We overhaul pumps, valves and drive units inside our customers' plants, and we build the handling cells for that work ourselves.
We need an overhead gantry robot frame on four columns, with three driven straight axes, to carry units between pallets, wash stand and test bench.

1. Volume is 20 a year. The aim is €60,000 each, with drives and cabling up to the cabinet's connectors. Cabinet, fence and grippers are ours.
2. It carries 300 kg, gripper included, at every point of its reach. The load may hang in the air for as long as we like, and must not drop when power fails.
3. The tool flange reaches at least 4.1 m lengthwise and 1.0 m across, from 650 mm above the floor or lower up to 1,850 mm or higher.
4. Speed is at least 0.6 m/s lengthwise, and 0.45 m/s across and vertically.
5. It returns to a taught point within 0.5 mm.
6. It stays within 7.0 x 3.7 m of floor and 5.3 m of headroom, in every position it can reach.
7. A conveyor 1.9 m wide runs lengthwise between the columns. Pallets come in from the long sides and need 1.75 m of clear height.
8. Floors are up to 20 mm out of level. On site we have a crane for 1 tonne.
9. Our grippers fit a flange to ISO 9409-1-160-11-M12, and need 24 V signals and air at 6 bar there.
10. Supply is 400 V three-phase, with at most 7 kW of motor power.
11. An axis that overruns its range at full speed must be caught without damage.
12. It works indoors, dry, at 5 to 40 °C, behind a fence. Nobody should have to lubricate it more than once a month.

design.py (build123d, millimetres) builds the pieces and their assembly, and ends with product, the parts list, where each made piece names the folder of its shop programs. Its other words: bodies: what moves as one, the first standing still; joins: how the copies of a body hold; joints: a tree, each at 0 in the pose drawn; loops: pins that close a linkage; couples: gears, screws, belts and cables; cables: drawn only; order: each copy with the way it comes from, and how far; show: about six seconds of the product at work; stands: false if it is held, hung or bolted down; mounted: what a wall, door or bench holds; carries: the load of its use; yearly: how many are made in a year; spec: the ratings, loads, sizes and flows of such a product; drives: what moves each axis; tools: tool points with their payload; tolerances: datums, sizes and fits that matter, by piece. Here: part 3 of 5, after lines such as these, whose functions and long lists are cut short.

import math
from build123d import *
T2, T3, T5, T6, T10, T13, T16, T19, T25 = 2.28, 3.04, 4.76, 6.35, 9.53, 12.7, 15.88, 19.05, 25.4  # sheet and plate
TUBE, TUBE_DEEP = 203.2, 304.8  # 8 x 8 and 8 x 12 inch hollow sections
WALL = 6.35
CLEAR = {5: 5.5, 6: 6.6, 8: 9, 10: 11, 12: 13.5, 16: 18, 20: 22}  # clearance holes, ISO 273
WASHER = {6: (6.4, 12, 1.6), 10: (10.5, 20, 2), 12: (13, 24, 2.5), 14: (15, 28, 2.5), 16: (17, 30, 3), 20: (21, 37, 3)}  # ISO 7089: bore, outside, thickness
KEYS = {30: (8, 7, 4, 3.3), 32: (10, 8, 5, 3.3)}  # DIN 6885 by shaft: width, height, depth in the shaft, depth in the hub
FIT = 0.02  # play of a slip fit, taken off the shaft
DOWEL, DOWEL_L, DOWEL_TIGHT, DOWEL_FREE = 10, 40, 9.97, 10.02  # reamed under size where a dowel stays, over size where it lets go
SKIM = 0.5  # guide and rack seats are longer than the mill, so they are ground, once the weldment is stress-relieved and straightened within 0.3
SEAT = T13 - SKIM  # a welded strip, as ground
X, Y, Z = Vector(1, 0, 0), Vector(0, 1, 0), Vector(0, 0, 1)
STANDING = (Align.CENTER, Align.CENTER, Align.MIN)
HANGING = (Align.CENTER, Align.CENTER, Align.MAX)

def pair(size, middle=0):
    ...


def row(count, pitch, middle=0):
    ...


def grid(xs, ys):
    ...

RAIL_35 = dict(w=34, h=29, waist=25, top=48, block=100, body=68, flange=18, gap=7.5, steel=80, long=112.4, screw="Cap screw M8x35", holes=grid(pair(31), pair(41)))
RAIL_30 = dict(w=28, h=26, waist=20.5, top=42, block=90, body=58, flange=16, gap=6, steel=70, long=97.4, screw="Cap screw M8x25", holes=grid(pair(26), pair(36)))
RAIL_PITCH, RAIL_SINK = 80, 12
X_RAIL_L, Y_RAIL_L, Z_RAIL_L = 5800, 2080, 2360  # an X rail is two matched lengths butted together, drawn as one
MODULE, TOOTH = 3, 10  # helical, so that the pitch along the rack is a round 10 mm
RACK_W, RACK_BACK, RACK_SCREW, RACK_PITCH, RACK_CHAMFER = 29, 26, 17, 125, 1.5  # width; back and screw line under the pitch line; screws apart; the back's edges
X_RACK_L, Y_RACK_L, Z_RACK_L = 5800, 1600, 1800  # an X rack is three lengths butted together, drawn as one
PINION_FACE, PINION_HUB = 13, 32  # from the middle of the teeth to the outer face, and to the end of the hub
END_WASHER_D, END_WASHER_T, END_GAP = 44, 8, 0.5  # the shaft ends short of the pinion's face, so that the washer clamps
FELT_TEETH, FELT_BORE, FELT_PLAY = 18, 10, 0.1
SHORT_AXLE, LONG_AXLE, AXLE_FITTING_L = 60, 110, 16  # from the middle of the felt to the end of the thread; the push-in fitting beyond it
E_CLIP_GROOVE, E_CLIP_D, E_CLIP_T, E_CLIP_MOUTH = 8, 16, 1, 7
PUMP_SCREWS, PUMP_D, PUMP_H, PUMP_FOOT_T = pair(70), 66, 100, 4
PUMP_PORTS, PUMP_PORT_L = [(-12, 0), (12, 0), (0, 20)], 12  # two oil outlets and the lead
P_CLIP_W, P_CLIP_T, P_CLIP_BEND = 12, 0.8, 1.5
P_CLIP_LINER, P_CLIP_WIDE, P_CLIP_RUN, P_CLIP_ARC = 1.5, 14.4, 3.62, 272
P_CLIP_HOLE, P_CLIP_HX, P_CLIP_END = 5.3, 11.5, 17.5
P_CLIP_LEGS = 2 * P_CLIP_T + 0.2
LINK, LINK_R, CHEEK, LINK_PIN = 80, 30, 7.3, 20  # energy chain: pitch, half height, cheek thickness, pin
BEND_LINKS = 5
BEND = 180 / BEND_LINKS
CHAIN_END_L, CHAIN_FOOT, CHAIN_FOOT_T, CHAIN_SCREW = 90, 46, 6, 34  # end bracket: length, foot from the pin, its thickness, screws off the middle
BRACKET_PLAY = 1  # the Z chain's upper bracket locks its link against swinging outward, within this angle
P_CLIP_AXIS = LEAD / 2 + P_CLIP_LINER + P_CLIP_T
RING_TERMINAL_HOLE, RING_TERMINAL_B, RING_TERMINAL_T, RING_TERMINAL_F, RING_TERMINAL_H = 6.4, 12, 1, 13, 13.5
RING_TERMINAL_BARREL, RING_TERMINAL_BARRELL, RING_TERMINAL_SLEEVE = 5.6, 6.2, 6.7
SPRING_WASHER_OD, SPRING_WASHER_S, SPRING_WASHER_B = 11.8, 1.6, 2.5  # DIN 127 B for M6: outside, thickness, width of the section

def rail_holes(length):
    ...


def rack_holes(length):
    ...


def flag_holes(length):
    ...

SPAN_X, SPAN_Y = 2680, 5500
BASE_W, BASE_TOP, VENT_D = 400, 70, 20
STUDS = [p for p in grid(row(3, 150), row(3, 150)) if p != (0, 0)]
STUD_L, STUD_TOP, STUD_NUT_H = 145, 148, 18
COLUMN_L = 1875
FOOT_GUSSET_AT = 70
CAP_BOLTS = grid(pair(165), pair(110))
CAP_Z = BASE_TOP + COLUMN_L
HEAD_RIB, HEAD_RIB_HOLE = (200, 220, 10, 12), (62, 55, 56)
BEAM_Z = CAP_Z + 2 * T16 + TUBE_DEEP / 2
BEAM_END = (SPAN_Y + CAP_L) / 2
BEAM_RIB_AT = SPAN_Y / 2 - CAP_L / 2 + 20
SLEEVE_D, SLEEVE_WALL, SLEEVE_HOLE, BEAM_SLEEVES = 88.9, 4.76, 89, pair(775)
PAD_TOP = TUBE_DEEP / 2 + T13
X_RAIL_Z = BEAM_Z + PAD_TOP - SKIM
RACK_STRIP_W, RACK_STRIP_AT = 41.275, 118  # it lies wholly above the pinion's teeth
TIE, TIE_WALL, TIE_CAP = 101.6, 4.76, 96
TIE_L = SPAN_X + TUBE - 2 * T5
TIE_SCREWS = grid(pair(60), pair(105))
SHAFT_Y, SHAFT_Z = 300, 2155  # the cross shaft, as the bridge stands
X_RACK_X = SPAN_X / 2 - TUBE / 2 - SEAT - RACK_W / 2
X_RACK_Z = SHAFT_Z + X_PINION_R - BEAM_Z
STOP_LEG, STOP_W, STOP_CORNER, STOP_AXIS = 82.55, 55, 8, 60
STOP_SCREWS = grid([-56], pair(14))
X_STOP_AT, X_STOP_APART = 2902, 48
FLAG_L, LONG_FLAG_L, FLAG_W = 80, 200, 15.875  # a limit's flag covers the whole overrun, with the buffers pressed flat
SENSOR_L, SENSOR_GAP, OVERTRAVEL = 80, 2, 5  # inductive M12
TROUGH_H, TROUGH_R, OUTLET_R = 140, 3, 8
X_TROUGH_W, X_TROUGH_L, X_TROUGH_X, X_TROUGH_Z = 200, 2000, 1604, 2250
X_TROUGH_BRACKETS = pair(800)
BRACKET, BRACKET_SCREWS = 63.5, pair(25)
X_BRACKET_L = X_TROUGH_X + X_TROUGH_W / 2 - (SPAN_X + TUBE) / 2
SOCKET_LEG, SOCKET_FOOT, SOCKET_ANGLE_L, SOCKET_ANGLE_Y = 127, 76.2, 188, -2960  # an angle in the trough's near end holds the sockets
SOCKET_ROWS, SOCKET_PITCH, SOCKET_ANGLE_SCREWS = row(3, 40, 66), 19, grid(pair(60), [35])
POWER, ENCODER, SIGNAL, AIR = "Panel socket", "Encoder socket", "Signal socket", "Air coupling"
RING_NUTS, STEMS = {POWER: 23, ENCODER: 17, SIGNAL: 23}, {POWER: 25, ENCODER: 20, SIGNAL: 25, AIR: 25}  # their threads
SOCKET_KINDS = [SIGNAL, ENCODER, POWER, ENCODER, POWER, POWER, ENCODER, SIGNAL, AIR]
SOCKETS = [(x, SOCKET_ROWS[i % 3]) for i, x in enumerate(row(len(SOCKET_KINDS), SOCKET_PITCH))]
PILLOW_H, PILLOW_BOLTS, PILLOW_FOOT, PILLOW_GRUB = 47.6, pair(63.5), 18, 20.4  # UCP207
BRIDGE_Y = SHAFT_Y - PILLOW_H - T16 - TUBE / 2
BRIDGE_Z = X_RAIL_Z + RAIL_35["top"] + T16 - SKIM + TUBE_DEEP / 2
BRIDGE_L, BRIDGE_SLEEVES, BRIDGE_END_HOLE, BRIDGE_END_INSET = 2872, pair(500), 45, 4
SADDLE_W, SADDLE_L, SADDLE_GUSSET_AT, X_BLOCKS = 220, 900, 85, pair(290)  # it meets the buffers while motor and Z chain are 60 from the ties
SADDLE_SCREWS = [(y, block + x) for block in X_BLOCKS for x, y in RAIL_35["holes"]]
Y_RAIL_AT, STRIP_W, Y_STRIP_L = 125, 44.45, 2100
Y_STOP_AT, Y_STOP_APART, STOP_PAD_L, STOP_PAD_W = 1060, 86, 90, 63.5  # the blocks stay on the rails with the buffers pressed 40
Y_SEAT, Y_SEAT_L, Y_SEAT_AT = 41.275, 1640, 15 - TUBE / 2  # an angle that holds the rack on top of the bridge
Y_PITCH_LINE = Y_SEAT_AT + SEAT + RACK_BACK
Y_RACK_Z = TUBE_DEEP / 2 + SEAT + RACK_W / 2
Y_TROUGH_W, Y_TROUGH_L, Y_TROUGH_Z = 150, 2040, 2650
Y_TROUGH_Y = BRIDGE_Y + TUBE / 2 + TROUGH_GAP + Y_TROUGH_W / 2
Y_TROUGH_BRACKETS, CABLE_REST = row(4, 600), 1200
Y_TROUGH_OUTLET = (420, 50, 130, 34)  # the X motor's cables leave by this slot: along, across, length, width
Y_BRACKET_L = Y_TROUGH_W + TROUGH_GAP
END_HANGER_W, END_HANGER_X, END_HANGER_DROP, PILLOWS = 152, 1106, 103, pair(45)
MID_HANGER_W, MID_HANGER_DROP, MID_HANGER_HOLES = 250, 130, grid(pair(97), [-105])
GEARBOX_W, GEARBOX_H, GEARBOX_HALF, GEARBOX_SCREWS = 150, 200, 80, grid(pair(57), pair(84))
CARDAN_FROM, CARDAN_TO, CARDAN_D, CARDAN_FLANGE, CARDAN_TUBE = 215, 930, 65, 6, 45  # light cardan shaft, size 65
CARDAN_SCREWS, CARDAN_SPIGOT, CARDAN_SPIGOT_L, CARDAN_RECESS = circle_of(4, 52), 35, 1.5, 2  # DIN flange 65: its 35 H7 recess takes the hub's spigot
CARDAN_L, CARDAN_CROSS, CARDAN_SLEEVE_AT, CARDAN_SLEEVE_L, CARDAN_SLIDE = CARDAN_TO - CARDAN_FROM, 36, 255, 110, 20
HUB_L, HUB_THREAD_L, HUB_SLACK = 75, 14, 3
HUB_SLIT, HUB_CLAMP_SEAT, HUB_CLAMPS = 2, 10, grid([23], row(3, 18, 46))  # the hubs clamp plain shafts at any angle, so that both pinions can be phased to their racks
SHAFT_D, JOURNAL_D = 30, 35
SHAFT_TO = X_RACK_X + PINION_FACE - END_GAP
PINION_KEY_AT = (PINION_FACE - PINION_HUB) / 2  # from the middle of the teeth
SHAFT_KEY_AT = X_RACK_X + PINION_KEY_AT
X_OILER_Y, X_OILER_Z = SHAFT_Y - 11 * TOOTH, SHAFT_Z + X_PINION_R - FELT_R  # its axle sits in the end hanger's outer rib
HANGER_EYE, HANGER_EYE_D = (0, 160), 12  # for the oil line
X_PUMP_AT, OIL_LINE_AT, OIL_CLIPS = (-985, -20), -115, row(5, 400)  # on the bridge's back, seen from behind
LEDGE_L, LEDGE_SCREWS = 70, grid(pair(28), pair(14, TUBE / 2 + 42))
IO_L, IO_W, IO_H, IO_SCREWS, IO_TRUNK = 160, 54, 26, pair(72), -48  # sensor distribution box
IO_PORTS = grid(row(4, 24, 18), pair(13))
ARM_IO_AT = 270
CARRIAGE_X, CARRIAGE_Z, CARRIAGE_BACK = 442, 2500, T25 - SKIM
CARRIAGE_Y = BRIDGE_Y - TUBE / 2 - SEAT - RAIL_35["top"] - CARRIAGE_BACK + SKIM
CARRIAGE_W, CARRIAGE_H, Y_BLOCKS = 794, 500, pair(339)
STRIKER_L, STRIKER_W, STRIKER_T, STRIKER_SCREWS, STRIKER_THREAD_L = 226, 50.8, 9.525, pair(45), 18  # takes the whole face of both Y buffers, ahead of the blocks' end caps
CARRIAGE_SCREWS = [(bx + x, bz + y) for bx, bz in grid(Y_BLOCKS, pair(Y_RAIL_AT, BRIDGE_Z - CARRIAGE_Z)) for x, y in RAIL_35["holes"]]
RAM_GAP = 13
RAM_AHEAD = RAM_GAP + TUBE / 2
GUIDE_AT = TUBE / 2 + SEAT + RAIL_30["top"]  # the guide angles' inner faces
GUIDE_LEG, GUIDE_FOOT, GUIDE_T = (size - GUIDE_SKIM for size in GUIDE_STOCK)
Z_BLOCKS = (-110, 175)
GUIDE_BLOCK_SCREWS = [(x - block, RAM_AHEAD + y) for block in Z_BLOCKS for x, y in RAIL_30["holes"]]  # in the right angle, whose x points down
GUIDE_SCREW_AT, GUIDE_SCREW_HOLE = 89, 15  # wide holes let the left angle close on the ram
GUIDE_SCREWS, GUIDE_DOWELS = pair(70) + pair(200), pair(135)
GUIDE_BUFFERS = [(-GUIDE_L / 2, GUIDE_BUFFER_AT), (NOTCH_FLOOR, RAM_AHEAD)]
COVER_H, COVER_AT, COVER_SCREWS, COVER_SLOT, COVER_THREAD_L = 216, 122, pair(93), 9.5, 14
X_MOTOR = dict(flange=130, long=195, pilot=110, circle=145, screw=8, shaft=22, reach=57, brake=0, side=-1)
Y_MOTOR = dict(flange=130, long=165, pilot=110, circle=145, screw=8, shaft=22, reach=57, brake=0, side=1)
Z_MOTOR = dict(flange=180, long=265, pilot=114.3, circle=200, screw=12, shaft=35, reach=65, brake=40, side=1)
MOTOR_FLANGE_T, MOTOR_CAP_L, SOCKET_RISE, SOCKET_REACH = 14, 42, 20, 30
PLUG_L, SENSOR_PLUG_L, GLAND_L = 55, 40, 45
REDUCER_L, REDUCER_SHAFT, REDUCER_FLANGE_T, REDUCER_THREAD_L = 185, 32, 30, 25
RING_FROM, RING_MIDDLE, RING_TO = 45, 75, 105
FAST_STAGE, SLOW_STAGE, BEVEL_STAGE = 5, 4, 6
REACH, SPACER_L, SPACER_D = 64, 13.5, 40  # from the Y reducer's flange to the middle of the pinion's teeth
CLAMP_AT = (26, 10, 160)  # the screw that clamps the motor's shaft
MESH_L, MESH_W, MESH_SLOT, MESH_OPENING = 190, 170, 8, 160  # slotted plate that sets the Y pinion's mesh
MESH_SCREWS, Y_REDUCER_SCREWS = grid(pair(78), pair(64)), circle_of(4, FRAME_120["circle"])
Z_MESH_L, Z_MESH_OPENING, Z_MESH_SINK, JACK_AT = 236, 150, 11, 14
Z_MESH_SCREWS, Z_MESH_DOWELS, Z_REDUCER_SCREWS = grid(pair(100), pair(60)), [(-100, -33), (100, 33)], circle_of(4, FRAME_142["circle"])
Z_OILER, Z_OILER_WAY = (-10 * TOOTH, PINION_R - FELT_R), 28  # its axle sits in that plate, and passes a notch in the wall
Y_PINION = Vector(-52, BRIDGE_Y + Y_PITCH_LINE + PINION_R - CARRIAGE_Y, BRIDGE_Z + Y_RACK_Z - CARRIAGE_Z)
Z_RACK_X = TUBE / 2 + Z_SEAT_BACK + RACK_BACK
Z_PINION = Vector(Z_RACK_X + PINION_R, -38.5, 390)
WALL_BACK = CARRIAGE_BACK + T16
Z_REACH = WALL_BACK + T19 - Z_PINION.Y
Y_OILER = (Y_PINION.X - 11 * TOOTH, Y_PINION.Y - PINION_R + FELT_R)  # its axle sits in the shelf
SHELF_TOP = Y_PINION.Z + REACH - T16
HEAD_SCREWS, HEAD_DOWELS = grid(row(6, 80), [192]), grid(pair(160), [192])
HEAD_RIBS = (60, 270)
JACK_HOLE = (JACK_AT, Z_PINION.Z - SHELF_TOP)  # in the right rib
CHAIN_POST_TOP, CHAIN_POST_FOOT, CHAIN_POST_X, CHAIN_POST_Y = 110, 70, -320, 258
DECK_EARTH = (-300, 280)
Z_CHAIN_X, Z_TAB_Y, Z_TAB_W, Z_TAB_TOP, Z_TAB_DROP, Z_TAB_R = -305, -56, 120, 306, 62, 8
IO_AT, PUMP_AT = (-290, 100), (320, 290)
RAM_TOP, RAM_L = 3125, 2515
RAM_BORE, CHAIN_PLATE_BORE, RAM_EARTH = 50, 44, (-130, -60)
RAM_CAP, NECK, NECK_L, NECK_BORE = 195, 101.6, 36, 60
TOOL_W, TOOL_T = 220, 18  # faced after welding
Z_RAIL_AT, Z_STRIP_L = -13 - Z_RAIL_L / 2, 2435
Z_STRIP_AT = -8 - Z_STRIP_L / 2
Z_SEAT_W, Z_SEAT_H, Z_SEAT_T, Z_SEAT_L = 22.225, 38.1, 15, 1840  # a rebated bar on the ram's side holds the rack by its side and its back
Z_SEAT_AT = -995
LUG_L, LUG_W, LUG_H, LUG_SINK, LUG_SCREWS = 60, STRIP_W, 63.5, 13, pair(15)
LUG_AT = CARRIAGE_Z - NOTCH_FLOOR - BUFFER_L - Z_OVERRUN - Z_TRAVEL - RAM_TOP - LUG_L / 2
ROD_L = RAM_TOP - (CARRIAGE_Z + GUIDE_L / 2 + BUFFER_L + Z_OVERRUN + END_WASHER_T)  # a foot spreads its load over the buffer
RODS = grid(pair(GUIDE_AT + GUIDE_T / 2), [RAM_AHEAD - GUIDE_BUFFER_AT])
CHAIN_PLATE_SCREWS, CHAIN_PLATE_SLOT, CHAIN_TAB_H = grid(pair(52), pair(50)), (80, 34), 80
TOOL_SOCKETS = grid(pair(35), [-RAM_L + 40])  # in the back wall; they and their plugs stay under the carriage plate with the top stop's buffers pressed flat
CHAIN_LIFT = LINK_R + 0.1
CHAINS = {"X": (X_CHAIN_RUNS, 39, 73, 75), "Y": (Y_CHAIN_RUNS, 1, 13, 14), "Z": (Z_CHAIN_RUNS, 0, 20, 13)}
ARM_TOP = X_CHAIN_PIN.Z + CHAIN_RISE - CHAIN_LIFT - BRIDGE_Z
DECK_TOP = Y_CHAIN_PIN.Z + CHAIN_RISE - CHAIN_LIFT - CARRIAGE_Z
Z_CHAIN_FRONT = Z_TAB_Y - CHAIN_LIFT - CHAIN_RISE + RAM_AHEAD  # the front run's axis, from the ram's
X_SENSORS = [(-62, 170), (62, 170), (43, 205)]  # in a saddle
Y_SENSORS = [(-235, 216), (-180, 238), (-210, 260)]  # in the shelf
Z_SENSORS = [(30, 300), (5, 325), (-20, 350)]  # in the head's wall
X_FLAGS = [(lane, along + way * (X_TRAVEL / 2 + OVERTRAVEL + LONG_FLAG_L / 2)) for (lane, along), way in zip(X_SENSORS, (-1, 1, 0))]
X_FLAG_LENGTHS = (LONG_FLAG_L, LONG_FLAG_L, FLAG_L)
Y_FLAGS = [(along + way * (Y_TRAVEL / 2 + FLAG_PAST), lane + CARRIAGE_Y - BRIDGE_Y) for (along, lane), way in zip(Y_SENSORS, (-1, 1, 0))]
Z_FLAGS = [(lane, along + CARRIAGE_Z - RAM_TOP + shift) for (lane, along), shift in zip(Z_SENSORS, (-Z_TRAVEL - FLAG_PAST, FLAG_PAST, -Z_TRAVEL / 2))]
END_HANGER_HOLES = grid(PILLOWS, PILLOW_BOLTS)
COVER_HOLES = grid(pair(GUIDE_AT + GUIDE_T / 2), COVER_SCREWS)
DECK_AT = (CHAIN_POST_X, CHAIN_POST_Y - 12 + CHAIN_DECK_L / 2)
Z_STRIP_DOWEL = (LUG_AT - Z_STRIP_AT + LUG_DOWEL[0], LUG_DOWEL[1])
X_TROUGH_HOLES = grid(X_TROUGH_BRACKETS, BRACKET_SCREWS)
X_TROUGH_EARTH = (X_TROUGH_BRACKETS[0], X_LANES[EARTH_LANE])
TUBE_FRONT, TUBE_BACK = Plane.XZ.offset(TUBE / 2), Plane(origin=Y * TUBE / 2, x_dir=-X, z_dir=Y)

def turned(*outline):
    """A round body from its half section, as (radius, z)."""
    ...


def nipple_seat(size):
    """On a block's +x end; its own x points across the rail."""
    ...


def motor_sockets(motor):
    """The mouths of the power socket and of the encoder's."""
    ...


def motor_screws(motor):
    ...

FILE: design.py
def make_sensor():
    """Its face is z = 0."""
    return turned((0, 0), (6, 0), (6, SENSOR_L), (4, SENSOR_L), (3.5, SENSOR_L + 6), (0, SENSOR_L + 6))


def make_sensor_box():
    with BuildPart() as box:
        with BuildSketch():
            RectangleRounded(IO_L, IO_W, 6)
        extrude(amount=IO_H)
        with Locations((IO_TRUNK, 0, IO_H)):
            Cylinder(RING_NUTS[SIGNAL] / 2, 14, align=STANDING)
        with Locations(*[(x, y, IO_H) for x, y in IO_PORTS]):
            Cylinder(12 / 2, 11, align=HANGING, mode=Mode.SUBTRACT)
        with Locations(*[(x, 0, IO_H) for x in IO_SCREWS]):
            CounterBoreHole(CLEAR[5] / 2, 5, 9)
    return box.part


def make_oil_pump():
    """Its bracket bears on z = 0; its ports point to -y."""
    with BuildPart() as pump:
        Box(36, 160, PUMP_FOOT_T, align=STANDING)
        with Locations(*grid([0], PUMP_SCREWS)):
            Hole(CLEAR[6] / 2)
        with Locations(Location((0, 0, PUMP_D / 2 + 2), (90, 0, 0))):
            Cylinder(PUMP_D / 2, PUMP_H)
            with Locations(*[(x, y, PUMP_H / 2) for x, y in PUMP_PORTS]):
                Cylinder(5, PUMP_PORT_L, align=STANDING)
    return pump.part


def make_p_clip_band():
    """The line runs along y above x = 0, and the screw is at +x."""
    r, b = P_CLIP_AXIS - P_CLIP_T / 2, P_CLIP_BEND + P_CLIP_T / 2  # to the middle of the band: the loop, the upper leg's bend
    upper = P_CLIP_LEGS - P_CLIP_T / 2
    fall = math.asin((P_CLIP_AXIS - upper - b) / (r + b))
    knee, deg = (r + b) * math.cos(fall), math.degrees(fall)
    with BuildPart() as band:
        with BuildLine(Plane.XZ) as path:
            Line((P_CLIP_END, P_CLIP_T / 2), (0, P_CLIP_T / 2))
            CenterArc((0, P_CLIP_AXIS), r, -90, -270 - deg)
            CenterArc((knee, upper + b), b, 180 - deg, 90 + deg)
            Line((knee, upper), (P_CLIP_END, upper))
        with BuildSketch(Plane(origin=(P_CLIP_END, 0, P_CLIP_T / 2), x_dir=Y, z_dir=-X)):
            Rectangle(P_CLIP_W, P_CLIP_T)
        sweep(path=path.line)
        with Locations((P_CLIP_HX, 0)):
            Hole(P_CLIP_HOLE / 2)
        fillet(band.edges().filter_by(Axis.Z).group_by(Axis.X)[-1], 0.4 * P_CLIP_W)
    return band.part


def make_p_clip_liner():
    with BuildPart() as liner:
        with BuildSketch(Plane.YZ) as channel:  # it grips the band's edges
            with Locations((0, (P_CLIP_T + P_CLIP_LINER - 0.8) / 2)):
                Rectangle(P_CLIP_WIDE, P_CLIP_T + P_CLIP_LINER + 0.8)
            with Locations((0, P_CLIP_T / 2)):
                Rectangle(P_CLIP_W + 0.1, P_CLIP_T + 0.1, mode=Mode.SUBTRACT)
            with Locations((0, -0.5)):
                Rectangle(P_CLIP_W - 4, 1.2, mode=Mode.SUBTRACT)
        extrude(amount=P_CLIP_RUN)
        revolve(channel.sketch, axis=Axis(Z * P_CLIP_AXIS, Y), revolution_arc=P_CLIP_ARC)
        split(bisect_by=Plane.XY)  # the screw presses the lips flat
    return liner.part


# ================================================================ where each copy sits, what holds it, and when it goes in
# Weldments are stress-relieved, straightened, ground and painted, with their seats masked, before anything is screwed to them
# Every screw on the bridge, the carriage, the ram and the cross shaft gets medium threadlocker, which is not listed as a join
PLACES, BODIES, JOINS, ORDER, JOINTS, LOOPS, COUPLES, CABLES = {}, {"frame": []}, [], [], [], [], [], []
OVER = Rot(180, 0, 0)


def facing(at, z, x=None):
    return Location(Plane(origin=at, x_dir=x, z_dir=z))


def cornered(at, out, up):
    """The place of a gusset."""
    return facing(at, out.cross(up), out)


def on(place, points, z=0):
    """Places on a piece's upper face, looking away from it."""
    return [place * Pos(x, y, z) for x, y in points]


def under(place, points, z=0):
    return [p * OVER for p in on(place, points, z)]


def direction(place, way):
    return tuple(round(v, 6) + 0.0 for v in (place * Pos(way)).position - place.position)


def fit(piece, body, places):
    """Adds copies of a piece to a body, and gives their names."""
    known = PLACES.setdefault(piece, [])
    names = [f"{piece}-{len(known) + i + 1}" for i in range(len(places))]
    known += places
    BODIES.setdefault(body, []).extend(names)
    return names


def place_of(name):
    piece, _, number = name.rpartition("-")
    return PLACES[piece][int(number) - 1]


def weld(names, *others):
    """MAG fillet welds."""
    JOINS.extend([name, other, "weld"] for name in names for group in others for other in group)


def put(names, way=Z, travel=60):
    """Steps that bring copies in, each along a direction of its own."""
    steps = {}
    for name in names:
        steps.setdefault(direction(place_of(name), way), []).append(name)
    return [{"put": group, "from": list(d), "travel": travel} for d, group in steps.items()]


def bring(names, *path, **more):
    """One step, by moves in the product's frame from the place outward."""
    moves = {"from": list(path[0].normalized()), "travel": path[0].length} if len(path) == 1 else {"path": [list(move) for move in path]}
    return [{"put": names, **moves, **more}]


def bench(group, steps, *path, **more):
    """Built aside, then brought in as one."""
    return [{"group": group, "steps": steps}, *bring(["@" + group], *path, **more)]


def screwed(screw, body, places, washer=None, travel=60):
    """Screws or nuts, with washers under them if these are named by their size."""
    if not washer:
        return put(fit(screw, body, places), travel=travel)
    washers = fit(f"Washer M{washer}", body, places)
    return put(washers, travel=travel) + put(fit(screw, body, [p * Pos(0, 0, WASHER[washer][2]) for p in places]), travel=travel)


def railed(piece, body, place, size, length):
    # In X and Y the first rail is pushed against a straightedge while its screws are tightened, and the second is run in from it with a dial gauge; the Z rails lie between shoulders
    heads = on(place, grid(rail_holes(length), [0]), size["h"] - RAIL_SINK)
    return put(fit(piece, body, [place])) + screwed(size["screw"], body, heads)


def slid(piece, body, size, place, *path, nipple="Grease nipple", turn=0):
    """A guide block gets its grease nipple, and goes onto the end of its rail."""
    block = fit(piece, body, [place])
    steps = put(block) + put(fit(nipple, body, [place * nipple_seat(size) * Rot(0, 0, turn)]), travel=10)
    return bench(f"greased {piece} {len(PLACES[piece])}", steps, *path)


def racked(piece, body, place, length):
    heads = [place * facing((x, RACK_W / 2 - 9, -RACK_SCREW), Y) for x in rack_holes(length)]
    return put(fit(piece, body, [place]), Y) + screwed("Cap screw M8x30", body, heads)


def stopped(body, places):
    """Stop blocks with their buffers."""
    blocks = put(fit("Stop block", body, places), travel=30)
    screws = screwed("Cap screw M10x30", body, [head for p in places for head in on(p, STOP_SCREWS, T19)])
    return blocks + screws + put(fit("Buffer", body, [p * facing((0, 0, STOP_AXIS), X) for p in places]), travel=25)


def flagged(body, places, length=FLAG_L):
    heads = [head for p in places for head in on(p, grid(flag_holes(length), [0]), T6 - 0.02)]
    return put(fit("Flag" if length == FLAG_L else "Long flag", body, places), travel=20) + put(fit("Countersunk screw M5x12", body, heads), travel=20)


def sensed(body, seats, depth):
    """Switches screwed through a plate until their faces lie at that depth, and locked."""
    sensors = fit("Switch", body, [p * Pos(0, 0, -depth) for p in seats])
    return put(sensors, travel=depth + 5) + put(fit("Lock nut M12x1", body, seats), travel=SENSOR_L - depth + 10), [place_of(name) * Pos(0, 0, SENSOR_L + 6) for name in sensors]


def boxed(body, place, used):
    """A distribution box with its plugs; gives the steps, and where the trunk and the leads leave the plugs."""
    trunk, ports = place * Pos(IO_TRUNK, 0, IO_H + 14), on(place, IO_PORTS[:used], IO_H)
    steps = put(fit("Sensor box", body, [place]), travel=20) + put(fit("Cap screw M5x25", body, on(place, grid(IO_SCREWS, [0]), IO_H - 9)), travel=30)
    steps += put(fit("Signal plug", body, [trunk]), travel=15) + put(fit("Sensor plug", body, ports), travel=15)
    steps += put(fit("Blanking plug", body, on(place, IO_PORTS[used:], IO_H)), travel=15)
    return steps, trunk * Pos(0, 0, PLUG_L), [p * Pos(0, 0, SENSOR_PLUG_L) for p in ports]


def trimmed(piece, body, places):
    return [{"put": fit(piece, body, places), "in_place": "opened"}]  # cut from the roll and pressed onto the edge


def earthed(screw, body, place, *turns):
    """An earth screw on a spot that is left bare of paint; gives the steps, and the mouth of each ring terminal's crimp barrel."""
    seat = place * Pos(0, 0, WASHER[6][2])
    terminals = [seat * Pos(0, 0, i * RING_TERMINAL_T) * Rot(0, 0, turn) for i, turn in enumerate(turns)]
    steps = put(fit("Washer M6", body, [place]), travel=20)
    for terminal in terminals:
        steps += put(fit("Ring terminal", body, [terminal]) + fit("Ring terminal sleeve", body, [terminal]), travel=20)
    lock = seat * Pos(0, 0, len(turns) * RING_TERMINAL_T)
    steps += put(fit("Spring lock washer", body, [lock]), travel=20) + put(fit(screw, body, [lock * Pos(0, 0, SPRING_WASHER_S)]), travel=20)
    return steps, *[p * facing((RING_TERMINAL_F - 0.8 + RING_TERMINAL_BARRELL, 0, RING_TERMINAL_BARREL / 2), X) for p in terminals]


def keyed(piece, body, axis, along, shaft):
    """A key on the +x side of a shaft that lies along the place's z."""
    return put(fit(piece, body, [axis * facing((shaft / 2 - KEYS[shaft][2], 0, along), X, Z)]), travel=15)


def pinioned(piece, body, place):
    """A pinion, drawn onto its shaft by a washer and an end screw."""
    steps = put(fit(piece, body, [place]), travel=50) + put(fit("Pinion washer", body, [place * Pos(0, 0, PINION_FACE)]), travel=20)
    return steps + put(fit("Countersunk screw M10x25", body, [place * Pos(0, 0, PINION_FACE + END_WASHER_T - 0.02)]), travel=30)


def hinge(name, parent, place, axis=Z, **more):
    JOINTS.append({"name": name, "type": "hinge", "on": parent, "moves": name, "at": list(place.position), "axis": list(direction(place, axis)), **more})

def oiled(name, body, axis, rack, place, seat):
    """A felt pinion at place, with its rack toward +x; its axle is screwed into it through a plate whose far face is z = seat, and locked.
    Gives the steps, and the mouth of the axle's fitting."""
    piece, length = ("Oiler axle", SHORT_AXLE) if seat < SHORT_AXLE else ("Long oiler axle", LONG_AXLE)
    felt, axle = fit("Felt pinion", name, [place]), fit(piece, body, [place])
    clip = fit("E-clip", body, [place * Pos(0, 0, -PINION_FACE - FELT_PLAY - E_CLIP_T)])
    JOINS.append([*clip, *axle, "snap"])
    hinge(name, body, place)
    way = {"X": -Y, "Y": -X, "Z": Z}[axis].dot(Vector(direction(place, Y)))  # how the rack passes it
    COUPLES.append({"follows": name, "drive": axis, "ratio": way * 360 / (FELT_TEETH * TOOTH), "between": [*felt, rack]})
    steps = put(felt, -X, 80) + put(axle, travel=seat + 20) + put(clip, -X, 20) + put(fit("Lock nut M12x1", body, [place * Pos(0, 0, seat)]), travel=30)
    return steps, place * Pos(0, 0, length + AXLE_FITTING_L)


def pumped(body, place, screw):
    """Gives the steps, and the mouths of the pump's two outlets and of its lead."""
    steps = put(fit("Oil pump", body, [place])) + screwed(screw, body, on(place, grid([0], PUMP_SCREWS), PUMP_FOOT_T))
    return steps, [place * facing((x, -PUMP_H / 2 - PUMP_PORT_L, PUMP_D / 2 + 2 + z), -Y) for x, z in PUMP_PORTS]


def motored(axis, body, motor, place):
    """A servo on its reducer, whose origin is at place; gives the steps, and where the two cables leave the plugs."""
    flange = place * Pos(0, 0, REDUCER_L)
    parts = ["case", "stator", "bearings", "encoder"] + ["brake"] * bool(motor["brake"])
    names = [name for part in parts for name in fit(f"{axis} motor {part}", body, [flange])] + fit(f"{axis} motor rotor", f"{axis} rotor", [flange])
    steps = put(names, travel=motor["reach"] + 5)
    steps += put(fit("Cap screw M8x30" if motor["screw"] == 8 else "Cap screw M12x35", body, on(flange, motor_screws(motor), MOTOR_FLANGE_T)), travel=motor["long"] + 40)
    steps += put(fit("Cap screw M6x25", f"{axis} rotor", [place * facing(CLAMP_AT, Y)]), travel=motor["flange"] / 2 + 20)
    plugs = [flange * facing(mouth, X * motor["side"]) for mouth in motor_sockets(motor)]
    JOINS.append([f"{axis} reducer input-1", f"{axis} motor rotor-1", "clamp"])
    hinge(f"{axis} carrier", body, place * Pos(0, 0, 90))
    hinge(f"{axis} rotor", body, flange * Pos(0, 0, 12))
    COUPLES.append({"follows": f"{axis} rotor", "drive": f"{axis} carrier", "ratio": FAST_STAGE, "between": [f"{axis} reducer input-1", f"{axis} reducer carrier-1"], "unit": True})
    return steps + put(fit("Plug", body, plugs[:1]) + fit("Encoder plug", body, plugs[1:]), travel=15), [p * Pos(0, 0, PLUG_L) for p in plugs]


def reduced(axis, place, housing):
    """A planetary reducer; place is its flange, with the rack toward +y, and housing the same place turned to suit the motor.
    Gives the steps, the place of its plate, and that of its shaft, with the rack toward +x."""
    plate = place * Rot(0, 180, 0)
    names = [name for part in ("housing", "ring gear", "bearings") for name in fit(f"{axis} reducer {part}", "carriage", [housing])]
    for part, body, seat in (("output", "pinion", place), ("carrier", "carrier", place), ("input", "rotor", housing)):
        names += fit(f"{axis} reducer {part}", f"{axis} {body}", [seat])
    hinge(f"{axis} pinion", "carriage", place * Pos(0, 0, RING_FROM - 15))
    COUPLES.append({"follows": f"{axis} carrier", "drive": f"{axis} pinion", "ratio": SLOW_STAGE, "between": [f"{axis} reducer carrier-1", f"{axis} reducer output-1"], "unit": True})
    return put(names, travel=120), plate, plate * Rot(0, 0, 90)


def bends(lower, count):
    """The angle at each pin of a chain with so many links in its first run; a link that is entering or leaving the bend counts in part."""
    return [BEND * min(max(min(i + 1 - lower, lower + BEND_LINKS - i), 0), 1) for i in range(count)]


def chained(axis, kind, start, fixed, moving, screws):
    """An energy chain from the fixed end's pin: x along the first run, z toward the second.
    Gives the steps, and the places with their bodies that a cable in it passes."""
    # The first links are hinged like the rest, but never leave their place, and so count as part of the fixed body
    runs, first, _, hung = CHAINS[axis]
    angles, place, pins = bends(runs[0], sum(runs) + BEND_LINKS - 1), start, []
    for angle in angles:
        pins.append(place * Rot(0, -angle, 0))
        place = pins[-1] * Pos(LINK, 0, 0)
    bodies = [fixed] * (first + 1) + [f"{axis} link {i + 1}" for i in range(first, len(pins))] + [moving]  # pin i lies between bodies i and i + 1
    names = fit(f"{axis} chain fixed end", fixed, [start]) + [name for body, pin in zip(bodies[1:], pins) for name in fit(f"{kind} chain link", body, [pin])]
    names += fit(f"{axis} chain moving end", moving, [place])
    way = [(fixed, start * Pos(-CHAIN_END_L, 0, 0))] + [(body, pin * Pos(LINK / 2, 0, 0)) for body, pin in zip(bodies[1:], pins)][max(first - 1, 0):]
    pins, ranges = pins + [place], [[-angle, BEND - angle] for angle in angles] + [[-BRACKET_PLAY, BEND]]
    for i in range(first, hung):
        hinge(bodies[i + 1], bodies[i], pins[i], -Y, range=ranges[i], limp=True)
    for i in range(len(angles), hung, -1):
        hinge(bodies[i], bodies[i + 1], pins[i], Y, range=ranges[i], limp=True)
    LOOPS.append({"between": bodies[hung:hung + 2], "at": list(pins[hung].position), "axis": list(direction(place, Y))})
    feet = [on(start, grid([-CHAIN_FOOT], pair(CHAIN_SCREW)), CHAIN_FOOT_T - CHAIN_LIFT), under(place, grid([CHAIN_FOOT], pair(CHAIN_SCREW)), CHAIN_LIFT - CHAIN_FOOT_T)]
    steps = [{"put": names[start::2], "in_place": "opened"} for start in (0, 1)]  # the links snap together round the cables
    steps += put(fit(screws[0], fixed, feet[0]), travel=TROUGH_H) + put(fit(screws[1], moving, feet[1]), travel=25)
    if fixed != "carriage":  # a trough is too thin to tap
        steps += screwed("Nut M6", fixed, [p * Pos(0, 0, -CHAIN_FOOT_T - T2) * OVER for p in feet[0]], 6, 15)
    return steps, way + [(moving, place * Pos(CHAIN_END_L, 0, 0))]


# ---------------------------------------------------------------- columns
COLUMNS = [Pos(x, y, 0) for x, y in grid(pair(SPAN_X / 2), pair(SPAN_Y / 2))]
FLOOR_PLATES = fit("Floor plate", "frame", COLUMNS)
ORDER += put(FLOOR_PLATES)
ORDER += put(fit("Stud", "frame", [p for c in COLUMNS for p in on(c, STUDS, STUD_TOP)]))
ORDER += put(fit("Nut M20", "frame", [p for c in COLUMNS for p in on(c, STUDS, BASE_TOP - T19 - STUD_NUT_H)]), travel=130)
for n, column in enumerate(COLUMNS, 1):
    base = fit("Base plate", "frame", [column * Pos(0, 0, BASE_TOP - T19)])
    tube = fit("Column tube", "frame", [column * Pos(0, 0, BASE_TOP + COLUMN_L / 2)])
    cap = fit("Cap plate", "frame", [column * Pos(0, 0, CAP_Z)])
    feet, heads = [], []
    for foot, head, out in (("Short", "Side", X), ("Tall", "End", Y)):
        for way in (out, -out):
            feet += fit(f"{foot} foot gusset", "frame", [column * cornered(way * TUBE / 2 + way.cross(Z) * d + Z * BASE_TOP, way, Z) for d in pair(FOOT_GUSSET_AT)])
            heads += fit(f"{head} cap gusset", "frame", [column * cornered(way * TUBE / 2 + Z * CAP_Z, way, -Z)])
    weld(tube, base, cap)
    weld(feet, tube, base)
    weld(heads, tube, cap)
    ORDER += bench(f"column {n}", put(base) + put(tube) + put(cap) + put(feet + heads, X + Y), Z * 120)
for side in ([p for p in STUDS if p[0]], [p for p in STUDS if not p[0]]):
    studs = [p for c in COLUMNS for p in on(c, side, BASE_TOP)]
    ORDER += put(fit("Washer M20", "frame", studs), travel=340) + put(fit("Nut M20", "frame", [p * Pos(0, 0, WASHER[20][2]) for p in studs]), travel=340)

# ---------------------------------------------------------------- beams: the right one is the left one turned round, with brackets for the trough
BEAMS = [Pos(-SPAN_X / 2, 0, BEAM_Z), Pos(SPAN_X / 2, 0, BEAM_Z) * Rot(0, 0, 180)]
X_TROUGHS = [facing((X_TROUGH_X, y, X_TROUGH_Z), Z, Y) for y in row(3, X_TROUGH_L)]
X_BRACKETS = [facing(((SPAN_X + TUBE + X_BRACKET_L) / 2, t.position.Y + d + BRACKET / 2, X_TROUGH_Z), -Z, X) for t in X_TROUGHS for d in X_TROUGH_BRACKETS]
for side, beam in zip(("left", "right"), BEAMS):
    tube = fit("Beam tube", "frame", [beam])
    sleeves = fit("Lifting sleeve", "frame", [beam * facing((-TUBE / 2, y, 0), X) for y in BEAM_SLEEVES])
    pad = fit("Rail pad", "frame", [beam * Pos(0, 0, TUBE_DEEP / 2)])
    strip = fit("Rack strip", "frame", [beam * facing((TUBE / 2, 0, RACK_STRIP_AT), X, Y)])
    weld(sleeves + pad + strip, tube)
    steps = put(tube) + put(sleeves, travel=TUBE + 10) + put(pad) + put(strip)
    for way in (-1, 1):
        foot = fit("Cap plate", "frame", [beam * Pos(0, way * SPAN_Y / 2, -TUBE_DEEP / 2 - T16)])
        end = fit("Beam end plate", "frame", [beam * facing((0, way * (BEAM_END - T16 / 2), -TUBE_DEEP / 2), -Y, X)])
        ribs = [name for rib, out in (("Outer", -X), ("Inner", X)) for name in fit(f"{rib} beam rib", "frame", [beam * cornered(out * TUBE / 2 + Vector(0, way * BEAM_RIB_AT, -TUBE_DEEP / 2), out, Z)])]
        weld(foot, tube)
        weld(end + ribs, tube, foot)
        steps += put(foot, -Z) + put(end, Z * -way) + put(ribs, X)
    if side == "right":
        brackets = fit("X trough bracket", "frame", X_BRACKETS)
        weld(brackets, tube)
        steps += put(brackets, X)
    ORDER += bench(f"{side} beam", steps, Z * 100)
ORDER += screwed("Bolt M16x55", "frame", [p for c in COLUMNS for p in on(c, CAP_BOLTS, CAP_Z + 2 * T16)])
bolts = [p for c in COLUMNS for p in under(c, CAP_BOLTS, CAP_Z)]
ORDER += put(fit("Washer M16", "frame", bolts), travel=220) + put(fit("Nut M16", "frame", [p * Pos(0, 0, WASHER[16][2]) for p in bolts]), travel=220)

# ---------------------------------------------------------------- ties
for end, turn in (("near", 0), ("far", 180)):
    tie = Rot(0, 0, turn) * Pos(0, -BEAM_END, BEAM_Z)
    faces = [tie * facing((x, 0, 0), -Y, X) for x in pair(SPAN_X / 2)]
    tube = fit("Tie tube", "frame", [tie * Pos(0, -T13 - TIE / 2, 0)])
    caps = fit("Tie cap", "frame", [place_of(tube[0]) * facing(way * TIE_L / 2, way, Y) for way in (-X, X)])
    weld(caps, tube)
    steps = put(tube) + put(caps)
    for face in faces:
        flange = fit("Tie flange", "frame", [face])
        gussets = fit("Tie gusset", "frame", [face * cornered(up * TIE / 2 + Z * T13, Z, up) for up in (-Y, Y)])
        weld(flange, tube)
        weld(gussets, tube, flange)
        steps += put(flange, -Z) + put(gussets, X + Y)
    ORDER += bench(f"{end} tie", steps, Vector(direction(tie, -Y)) * 100)
    ORDER += screwed("Cap screw M12x30", "frame", [p for face in faces for p in on(face, TIE_SCREWS, T13)], 12)

# ---------------------------------------------------------------- axis X: rails, racks, blocks, stops and trough
for beam in BEAMS:
    ORDER += railed("X rail", "frame", beam * facing((0, 0, PAD_TOP - SKIM), Z, Y), RAIL_35, X_RAIL_L)
    ORDER += racked("X rack", "frame", beam * facing((TUBE / 2 + SEAT + RACK_W / 2, 0, X_RACK_Z), -Z, Y), X_RACK_L)
for y, x in grid(X_BLOCKS, pair(SPAN_X / 2)):
    ORDER += slid("X block", "bridge", RAIL_35, facing((x, BRIDGE_Y + y, X_RAIL_Z), Z, Y * y), Y * (BEAM_END + 100 - BRIDGE_Y - y))
ORDER += stopped("frame", [beam * facing((x, way * X_STOP_AT, PAD_TOP), Z, Y * -way) for beam in BEAMS for x in pair(X_STOP_APART) for way in (-1, 1)])
for (x, y), length in zip(X_FLAGS, X_FLAG_LENGTHS):
    ORDER += flagged("frame", [facing((SPAN_X / 2 + x, y, BEAM_Z + PAD_TOP), Z, Y)], length)
ORDER += put(fit("X trough end", "frame", X_TROUGHS[:1]) + fit("X trough", "frame", X_TROUGHS[1:]))
ORDER += screwed("Button screw M6x10", "frame", [p for t in X_TROUGHS for p in on(t, X_TROUGH_HOLES, T2)])
SOCKET_ANGLE = Pos(X_TROUGH_X, SOCKET_ANGLE_Y, X_TROUGH_Z + T2)
BASE_SOCKETS = on(SOCKET_ANGLE * Plane.XZ.location, SOCKETS)
ORDER += put(fit("Socket angle", "frame", [SOCKET_ANGLE]), travel=TROUGH_H) + screwed("Button screw M6x10", "frame", under(SOCKET_ANGLE, SOCKET_ANGLE_SCREWS, -T2))
ORDER += put([name for kind, place in zip(SOCKET_KINDS, BASE_SOCKETS) for name in fit(kind, "frame", [place])])

# ---------------------------------------------------------------- bridge
BRIDGE = Pos(0, BRIDGE_Y, BRIDGE_Z)
SADDLES = [BRIDGE * Pos(x, 0, -TUBE_DEEP / 2 - T16) for x in pair(SPAN_X / 2)]
Y_STRIPS = [BRIDGE * facing((0, -TUBE / 2, z), -Y, X) for z in pair(Y_RAIL_AT)]
Y_STOPS = [BRIDGE * facing((way * Y_STOP_AT, -TUBE / 2 - T13, z), -Y, X * -way) for way in (-1, 1) for z in pair(Y_STOP_APART)]
END_HANGERS = [facing((x, SHAFT_Y - PILLOW_H, SHAFT_Z), -Y, X) for x in pair(END_HANGER_X)]
MIDDLE_HANGER = facing((0, SHAFT_Y - GEARBOX_HALF, SHAFT_Z), -Y, X)
Y_TROUGH, BRIDGE_BACK = Pos(0, Y_TROUGH_Y, Y_TROUGH_Z), BRIDGE * TUBE_BACK.location
ARM = BRIDGE * Pos(SPAN_X / 2, 0, ARM_TOP - T10)

tube = fit("Bridge tube", "bridge", [BRIDGE])
sleeves = fit("Bridge sleeve", "bridge", [BRIDGE * facing((x, -TUBE / 2, 0), Y) for x in BRIDGE_SLEEVES])
ends = fit("Bridge end plate", "bridge", [BRIDGE * facing(way * BRIDGE_L / 2, way, Y) for way in (-X, X)])
strips = fit("Y rail strip", "bridge", Y_STRIPS) + fit("Stop pad", "bridge", [p * Pos(-STOP_LEG / 2, 0, -T13) for p in Y_STOPS])
seat = fit("Y rack seat", "bridge", [BRIDGE * Pos(0, Y_SEAT_AT, TUBE_DEEP / 2)])
ledge = fit("Arm ledge", "bridge", [ARM * Pos(0, (TUBE + LEDGE_L) / 2, -T16)])
brackets = fit("Y trough bracket", "bridge", [facing((x - BRACKET / 2, BRIDGE_Y + (TUBE + Y_BRACKET_L) / 2, Y_TROUGH_Z), -Z, Y) for x in Y_TROUGH_BRACKETS + [CABLE_REST]])
weld(sleeves + ends + strips + seat + ledge + brackets, tube)
steps = put(tube) + put(sleeves, travel=TUBE + 10) + put(ends) + put(strips) + put(seat) + put(ledge, Y) + put(brackets, X)
for place in SADDLES:
    saddle = fit("Saddle", "bridge", [place])
    gussets = fit("Saddle gusset", "bridge", [place * cornered(out * TUBE / 2 + Vector(x, 0, T16), out, Z) for x in pair(SADDLE_GUSSET_AT) for out in (-Y, Y)])
    weld(saddle, tube)
    weld(gussets, tube, saddle)
    steps += put(saddle, -Z) + put(gussets, X + Y)
for piece, place, width in [("Middle hanger", MIDDLE_HANGER, MID_HANGER_W)] + [("End hanger", p, END_HANGER_W) for p in END_HANGERS]:
    hanger = fit(piece, "bridge", [place])
    ribs = [name for x in pair(width / 2 - T13)
            for name in fit("Oiler rib" if x * place.position.X > 1 else "Hanger rib", "bridge", [place * cornered((x, BRIDGE_Z - TUBE_DEEP / 2 - SHAFT_Z, T16), Z, -Y)])]
    weld(hanger, tube)
    weld(ribs, tube, hanger)
    steps += put(hanger, -Y) + put(ribs, X + Y)
for strip in Y_STRIPS:
    steps += railed("Y rail", "bridge", strip * Pos(0, 0, SEAT), RAIL_35, Y_RAIL_L)
    for x in Y_BLOCKS:
        steps += slid("Y block", "carriage", RAIL_35, strip * facing((CARRIAGE_X + x, 0, SEAT), Z, X * x), X * (Y_RAIL_L / 2 + 80 - CARRIAGE_X - x), -Y * 80)
steps += stopped("bridge", Y_STOPS) + racked("Y rack", "bridge", BRIDGE * facing((0, Y_PITCH_LINE, Y_RACK_Z), Y, -X), Y_RACK_L)
steps += flagged("bridge", on(BRIDGE, Y_FLAGS, TUBE_DEEP / 2))
steps += put(fit("Y trough", "bridge", [Y_TROUGH])) + screwed("Button screw M6x10", "bridge", on(Y_TROUGH, grid(Y_TROUGH_BRACKETS, BRACKET_SCREWS), T2))
steps += trimmed("Trough edge strip", "bridge", on(Y_TROUGH, [Y_TROUGH_OUTLET[:2]]))
ORDER += bench("bridge", steps, Z * 400)
ORDER += screwed("Cap screw M10x30", "bridge", [p for saddle in SADDLES for p in on(saddle, SADDLE_SCREWS, T16)])
steps, X_SWITCHES = sensed("bridge", on(SADDLES[1], X_SENSORS, T16), BRIDGE_Z - TUBE_DEEP / 2 - BEAM_Z - PAD_TOP - T6 - SENSOR_GAP)
ORDER += steps + put(fit("Chain arm", "bridge", [ARM]), Y) + screwed("Cap screw M8x20", "bridge", on(ARM, LEDGE_SCREWS, T10))
steps, BRIDGE_TRUNK, BRIDGE_PORTS = boxed("bridge", ARM * facing((0, ARM_IO_AT, T10), Z, -Y), 4)
ORDER += steps

# ---------------------------------------------------------------- oil for the X racks
steps, X_PUMP = pumped("bridge", BRIDGE_BACK * Pos(*X_PUMP_AT), "Button screw M6x10")
clips = [p * Rot(0, 0, 90) for p in on(BRIDGE_BACK, grid(OIL_CLIPS, [OIL_LINE_AT]))]
ORDER += steps + put(fit("P-clip band", "bridge", clips) + fit("P-clip liner", "bridge", clips), travel=15)
ORDER += screwed("Cap screw M5x8", "bridge", [p * Pos(P_CLIP_HX, 0, P_CLIP_LEGS) for p in clips], travel=15)
ORDER += put(fit("Hanger grommet", "bridge", [p * Pos(*HANGER_EYE) for p in END_HANGERS]), -Z, 30)
X_FITTINGS = []
for n, (side, way) in enumerate((("left", -X), ("right", X)), 1):
    place = facing(way * X_RACK_X + Vector(0, X_OILER_Y, X_OILER_Z), -way, Z)
    steps, fitting = oiled(f"{side} X oiler", "bridge", "X", f"X rack-{n}", place, X_RACK_X - END_HANGER_X - END_HANGER_W / 2 + 1.5 * T13)
    ORDER += steps
    X_FITTINGS.append(fitting)

# ---------------------------------------------------------------- X drive: motor, reducer, and a cardan shaft to the pinion at each end
GEARBOX = facing((0, SHAFT_Y, SHAFT_Z), Y, -X)
X_STAGE = GEARBOX * Pos(0, 0, GEARBOX_HALF - RING_MIDDLE)
SHAFTS = [facing((0, SHAFT_Y, SHAFT_Z), way, Z) for way in (-X, X)]
unit = fit("X reducer housing", "bridge", [GEARBOX]) + fit("X reducer bearings", "bridge", [GEARBOX]) + fit("X reducer ring gear", "bridge", [X_STAGE])
unit += fit("X reducer output", "cross shaft", SHAFTS[1:]) + fit("X reducer carrier", "X carrier", [GEARBOX]) + fit("X reducer input", "X rotor", [X_STAGE])
ORDER += bring(unit, Y * 100) + screwed("Cap screw M16x40", "bridge", on(MIDDLE_HANGER, GEARBOX_SCREWS, T16))
hinge("cross shaft", "bridge", GEARBOX, -X)
COUPLES.append({"follows": "X carrier", "drive": "cross shaft", "ratio": BEVEL_STAGE, "between": ["X reducer carrier-1", "X reducer output-1"], "unit": True})
for side, shaft, hanger in zip(("left", "right"), SHAFTS, END_HANGERS):
    out = Vector(direction(shaft, Z))
    seats = [facing(shaft.position + out * at, way, way.cross(Z)) for at, way in ((CARDAN_FROM, -out), (CARDAN_TO, out))]
    hubs = fit("Shaft hub", "cross shaft", seats)
    spindle = fit("Pinion shaft", "cross shaft", [shaft])
    JOINS += [[hub, held, "clamp"] for hub, held in zip(hubs, ["X reducer output-1"] + spindle)]
    ORDER += put(hubs[:1], -Z, HUB_L + 5)
    steps = put(spindle)
    for x in pair(PILLOWS[1], END_HANGER_X):
        centre = shaft * Pos(0, 0, x) * OVER
        block = fit("Pillow block housing", "bridge", [facing(centre.position - Y * PILLOW_H, Y, Z)]) + fit("Pillow block outer ring", "bridge", [centre])
        steps += bring(block + fit("Pillow block inner ring", "cross shaft", [centre]), out * (SHAFT_TO - x + 30))
        steps += put(fit("Set screw M6x6", "cross shaft", [centre * facing(((JOURNAL_D - FIT) / 2 + 6, 0, PILLOW_GRUB), X)]), travel=10)
    steps += keyed("Key 8x7", "cross shaft", shaft, SHAFT_KEY_AT, SHAFT_D)
    steps += pinioned("X pinion", "cross shaft", shaft * Pos(0, 0, X_RACK_X)) + put(hubs[1:], -Z, HUB_L + 5)
    cardan = [name for part in ("shaft", "sleeve") for name in fit(f"Cardan {part}", "cross shaft", [shaft * Pos(0, 0, CARDAN_FROM + CARDAN_L / 2)])]
    ORDER += bring(cardan, out * 5, -Z * 100) + bench(f"{side} pinion shaft", steps, -Z * 200, aside={cardan[1]: list(out * -5)})
    ORDER += screwed("Bolt M14x35", "bridge", under(hanger, END_HANGER_HOLES, -PILLOW_FOOT), 14, 160)
    ORDER += put(fit("Cap screw M6x16", "cross shaft", [p for seat in seats for p in under(seat, CARDAN_SCREWS, -CARDAN_FLANGE)]), travel=18)
    # These are tightened to 40 N m once the bridge stands square and both pinions bear on the same flank
    ORDER += screwed("Cap screw M8x25", "cross shaft", [seat * facing((x, HUB_CLAMP_SEAT, z), Y) for seat in seats for x, z in HUB_CLAMPS], travel=150)
steps, X_PLUGS = motored("X", "bridge", X_MOTOR, X_STAGE)
ORDER += steps

# ---------------------------------------------------------------- carriage, with the drive head
CARRIAGE = Pos(CARRIAGE_X, CARRIAGE_Y, CARRIAGE_Z)
PLATE, HEAD, SHELF = CARRIAGE * facing(Y * CARRIAGE_BACK, -Y, X), CARRIAGE * facing(Y * WALL_BACK, -Y, X), CARRIAGE * Pos(0, 0, SHELF_TOP - T16)
Y_REDUCER, Z_REDUCER = CARRIAGE * facing(Y_PINION + Z * REACH, Z, -X), CARRIAGE * facing(Z_PINION + Y * Z_REACH, Y, -Z)
Y_STAGE, Z_STAGE = Y_REDUCER * Rot(0, 0, 180), Z_REDUCER * Rot(0, 0, 90)
GUIDES = [CARRIAGE * facing(X * way * GUIDE_AT, -Y, Z * -way) for way in (-1, 1)]

wall, shelf = fit("Head wall", "carriage", [HEAD]), fit("Head shelf", "carriage", [SHELF])
RIBS = [CARRIAGE * cornered((x, WALL_BACK, SHELF_TOP), Y, Z) for x in HEAD_RIBS]
ribs = fit("Head rib", "carriage", RIBS[:1]) + fit("Jack rib", "carriage", RIBS[1:])
post = fit("Chain post", "carriage", [CARRIAGE * facing((CHAIN_POST_X, CHAIN_POST_Y, SHELF_TOP), -Y, X)])
post_rib = fit("Chain post rib", "carriage", [CARRIAGE * cornered((CHAIN_POST_X, CHAIN_POST_Y - T6 / 2, SHELF_TOP), -Y, Z)])
deck = fit("Chain deck", "carriage", [CARRIAGE * Pos(*DECK_AT, DECK_TOP - T6)])
tab = fit("Z chain tab", "carriage", [CARRIAGE * Pos(Z_CHAIN_X, Z_TAB_Y, Z_TAB_TOP)])
weld(shelf + tab, wall)
weld(ribs, wall, shelf)
weld(post + post_rib, shelf)
weld(post_rib + deck, post)
head = put(wall) + put(shelf, Y) + put(ribs, X + Y) + put(post, Y) + put(post_rib, X + Y) + put(deck) + put(tab, -Y)
steps = put(fit("Carriage plate", "carriage", [PLATE])) + bench("drive head", head, Y * 10, Z * 200)
steps += trimmed("Rib edge strip", "carriage", [rib * Pos(*HEAD_RIB_HOLE[:2], -T10 / 2) for rib in RIBS])
dowels = fit("Dowel", "carriage", under(HEAD, HEAD_DOWELS, DOWEL_L))
steps += put(dowels) + screwed("Cap screw M12x35", "carriage", under(HEAD, HEAD_SCREWS))
strikers = [PLATE * facing((way * CARRIAGE_W / 2, BRIDGE_Z - CARRIAGE_Z, T25 / 2), X * way, Y) for way in (-1, 1)]
steps += put(fit("Striker", "carriage", strikers)) + screwed("Countersunk screw M10x25", "carriage", [p for s in strikers for p in on(s, grid(STRIKER_SCREWS, [0]), STRIKER_T - 0.02)])
switches, Z_SWITCHES = sensed("carriage", under(HEAD, Z_SENSORS), WALL_BACK + RAM_GAP - T6 - SENSOR_GAP)
pump, HEAD_PUMP = pumped("carriage", CARRIAGE * facing((PUMP_AT[0], WALL_BACK, PUMP_AT[1]), Y, X), "Button screw M6x16")
steps += switches + pump
ORDER += bench("carriage", steps, -Y * 20, Z * 300) + screwed("Cap screw M10x40", "carriage", on(PLATE, CARRIAGE_SCREWS, T25))

# ---------------------------------------------------------------- ram
RAM = Pos(CARRIAGE_X, CARRIAGE_Y - RAM_AHEAD, RAM_TOP)
Z_STRIPS = [RAM * facing(way * TUBE / 2 + Z * Z_STRIP_AT, way, Z) for way in (-X, X)]
Z_RACK_Y = Z_PINION.Y + RAM_AHEAD
TOOL = RAM * Pos(0, 0, -RAM_L - T10 - NECK_L - TOOL_T)
RAM_SOCKETS = [RAM * facing((x, TUBE / 2, z), Y) for x, z in TOOL_SOCKETS]

tube, top = fit("Ram tube", "ram", [RAM]), fit("Ram top plate", "ram", [RAM])
end, neck = fit("Ram end plate", "ram", [RAM * Pos(0, 0, -RAM_L - T10)]), fit("Ram neck", "ram", [TOOL * Pos(0, 0, TOOL_T + NECK_L / 2)])
tool, strips = fit("Tool plate", "ram", [TOOL]), fit("Z rail strip", "ram", Z_STRIPS)
seat = fit("Z rack seat", "ram", [RAM * facing(((TUBE + Z_SEAT_W) / 2, Z_RACK_Y - RACK_W / 2 - Z_SEAT_T, Z_SEAT_AT), Y, Z)])
weld(top + end + strips + seat, tube)
weld(neck, end, tool)
steps = put(tube) + put(strips) + put(seat, Y) + put(top) + bench("ram foot", put(tool) + put(neck) + put(end), -Z * 60)
for strip, turn in zip(Z_STRIPS, (180, 0)):
    steps += railed("Z rail", "ram", strip * Pos(Z_RAIL_AT - Z_STRIP_AT, 0, SEAT), RAIL_30, Z_RAIL_L)
    for z, nipple in zip(Z_BLOCKS[::-1], ("Grease nipple", "Angled grease nipple")):  # the lower block is greased from the front, with the lower cover off
        place = strip * Pos(CARRIAGE_Z + z - RAM_TOP - Z_STRIP_AT, 0, SEAT)
        steps += slid("Z block", "carriage", RAIL_30, place, -Z * (CARRIAGE_Z + z - TOOL.position.Z + 80), nipple=nipple, turn=turn)
lugs = [strip * Pos(LUG_AT - Z_STRIP_AT, 0, SEAT) for strip in Z_STRIPS]
lug_dowels = fit("Dowel", "ram", [strip * Pos(*Z_STRIP_DOWEL, -WALL) for strip in Z_STRIPS])
JOINS += [[name, strip, "press"] for name, strip in zip(lug_dowels, strips)]
steps += put(lug_dowels) + put(fit("Stop lug", "ram", lugs)) + screwed("Cap screw M12x70", "ram", [p for lug in lugs for p in on(lug, grid(LUG_SCREWS, [0]), LUG_H - LUG_SINK)], travel=90)
steps += racked("Z rack", "ram", RAM * facing((Z_RACK_X, Z_RACK_Y, Z_SEAT_AT), X, -Z), Z_RACK_L)
steps += flagged("ram", [RAM * facing((x, TUBE / 2, z), Y, Z) for x, z in Z_FLAGS])
steps += put(fit(SIGNAL, "ram", RAM_SOCKETS[:1]) + fit(AIR, "ram", RAM_SOCKETS[1:]))
ORDER += bench("ram", steps, -Y * 400)
ORDER += put(fit("Left guide angle", "carriage", GUIDES[:1]) + fit("Guide angle", "carriage", GUIDES[1:]), travel=GUIDE_LEG + 30)
guide_dowels = fit("Dowel", "carriage", on(GUIDES[1], grid(GUIDE_DOWELS, [GUIDE_SCREW_AT]), -DOWEL_L / 2))
JOINS += [[name, "Carriage plate-1", "press"] for name in dowels + guide_dowels]
ORDER += put(guide_dowels) + screwed("Cap screw M12x45", "carriage", [p for guide in GUIDES for p in on(guide, grid(GUIDE_SCREWS, [GUIDE_SCREW_AT]), GUIDE_T)], 12)
for guide, way in zip(GUIDES, (-1, 1)):
    ORDER += screwed("Cap screw M10x40", "carriage", [guide * facing((way * x, GUIDE_T, z), Y) for x, z in GUIDE_BLOCK_SCREWS])
    ORDER += put(fit("Buffer", "carriage", [guide * facing((way * x, GUIDE_T / 2, z), X * way * x) for x, z in GUIDE_BUFFERS]), travel=30)

for side, rod in zip(("left", "right"), on(RAM, RODS)):
    foot = rod * Pos(0, 0, -ROD_L) * OVER
    steps = put(fit("Stop rod", "ram", [rod])) + put(fit("Rod foot", "ram", [foot])) + screwed("Countersunk screw M10x25", "ram", [foot * Pos(0, 0, END_WASHER_T - 0.02)])
    ORDER += bench(f"{side} stop rod", steps, -Y * 120)
ORDER += screwed("Cap screw M10x30", "ram", on(RAM, RODS, T16))
covers = [CARRIAGE * facing((0, -GUIDE_LEG, z), -Y, X) for z in pair(COVER_AT)]
ORDER += put(fit("Ram cover", "carriage", covers)) + screwed("Cap screw M6x12", "carriage", [p for cover in covers for p in on(cover, COVER_HOLES, T3)])
top = fit("Chain plate", "ram", [RAM * Pos(0, 0, T16)])
tab = fit("Chain tab", "ram", [RAM * facing((Z_CHAIN_X, Z_CHAIN_FRONT + CHAIN_LIFT + T6, T16 - CHAIN_TAB_H / 2), -Y, X)])
weld(tab, top)
ORDER += bench("chain plate", put(top) + put(tab, -Y), Z * 100) + screwed("Cap screw M8x20", "ram", on(RAM, CHAIN_PLATE_SCREWS, T16 + T6))
ORDER += trimmed("Slot edge strip", "ram", on(RAM, [(Z_CHAIN_X, Z_CHAIN_FRONT)], T16)) + trimmed("Bore edge strip", "ram", [RAM * Pos(0, 0, T16)])

# ---------------------------------------------------------------- Y and Z drives
reducer, plate, shaft = reduced("Z", Z_REDUCER, Z_STAGE)
steps = put(fit("Z mesh plate", "carriage", [plate])) + reducer + screwed("Cap screw M10x30", "carriage", on(plate, Z_REDUCER_SCREWS, T19 - Z_MESH_SINK))
ORDER += bench("Z reducer", steps + pinioned("Splined pinion", "Z pinion", shaft * Pos(0, 0, Z_REACH)), X * 8, Y * 140, Z * 300)
jack = RIBS[1] * Pos(*JACK_HOLE)
ORDER += bench("jack screw", screwed("Cap screw M10x40", "carriage", [jack * Pos(0, 0, Z_PINION.X + MESH_W / 2 + 40 - HEAD_RIBS[1])])
               + put(fit("Lock nut M10", "carriage", [jack * Pos(0, 0, T10 / 2)]), -Z, 40), X * 40)
ORDER += screwed("Washer M12", "carriage", under(plate, Z_MESH_SCREWS))
ORDER += screwed("Cap screw M12x35", "carriage", under(plate, Z_MESH_SCREWS, -WASHER[12][2]), travel=REDUCER_L + 20)
dowels = fit("Dowel", "carriage", under(plate, Z_MESH_DOWELS, T19 + T16))
JOINS += [[name, piece, "press"] for name in dowels for piece in ("Z mesh plate-1", "Head wall-1")]
steps, Z_FITTING = oiled("Z oiler", "carriage", "Z", "Z rack-1", plate * facing((*Z_OILER, Z_REACH), -Z, Y), Z_REACH)
ORDER += put(dowels) + steps
steps, Z_PLUGS = motored("Z", "carriage", Z_MOTOR, Z_STAGE)
ORDER += steps
reducer, plate, shaft = reduced("Y", Y_REDUCER, Y_STAGE)
steps = put(fit("Mesh plate", "carriage", [plate])) + reducer + screwed("Cap screw M8x30", "carriage", on(plate, Y_REDUCER_SCREWS, T16))
steps += put(fit("Pinion spacer", "Y pinion", [shaft * Pos(0, 0, REACH - PINION_HUB - SPACER_L)]), travel=65)
steps += keyed("Key 10x8", "Y pinion", shaft, REACH + PINION_KEY_AT, REDUCER_SHAFT) + pinioned("Pinion", "Y pinion", shaft * Pos(0, 0, REACH))
ORDER += bench("Y reducer", steps, Y * 8, Z * 120)
ORDER += screwed("Bolt M10x30", "carriage", under(plate, MESH_SCREWS), 10)
steps, Y_PLUGS = motored("Y", "carriage", Y_MOTOR, Y_STAGE)
ORDER += steps
steps, Y_FITTING = oiled("Y oiler", "carriage", "Y", "Y rack-1", CARRIAGE * facing((*Y_OILER, Y_PINION.Z), Z, -Y), SHELF_TOP - Y_PINION.Z)
ORDER += steps
steps, Y_SWITCHES = sensed("carriage", on(SHELF, Y_SENSORS, T16), CARRIAGE_Z + SHELF_TOP - BRIDGE_Z - TUBE_DEEP / 2 - T6 - SENSOR_GAP)
ORDER += steps
steps, CARRIAGE_TRUNK, CARRIAGE_PORTS = boxed("carriage", SHELF * Pos(*IO_AT, T16), 8)
ORDER += steps

# ---------------------------------------------------------------- earth screws, and energy chains
steps, FRAME_RING = earthed("Button screw M6x16", "frame", X_TROUGHS[0] * Pos(*X_TROUGH_EARTH, T2), 0)
ORDER += steps
steps, *BRIDGE_RINGS = earthed("Button screw M6x12", "bridge", Y_TROUGH * Pos(CABLE_REST, BRACKET_SCREWS[0]), 0, 180)
ORDER += steps
steps, *CARRIAGE_RINGS = earthed("Button screw M6x12", "carriage", CARRIAGE * Pos(*DECK_EARTH, DECK_TOP), 0, -90)
ORDER += steps
steps, RAM_RING = earthed("Button screw M6x12", "ram", RAM * Pos(*RAM_EARTH, T16), 220)
ORDER += steps
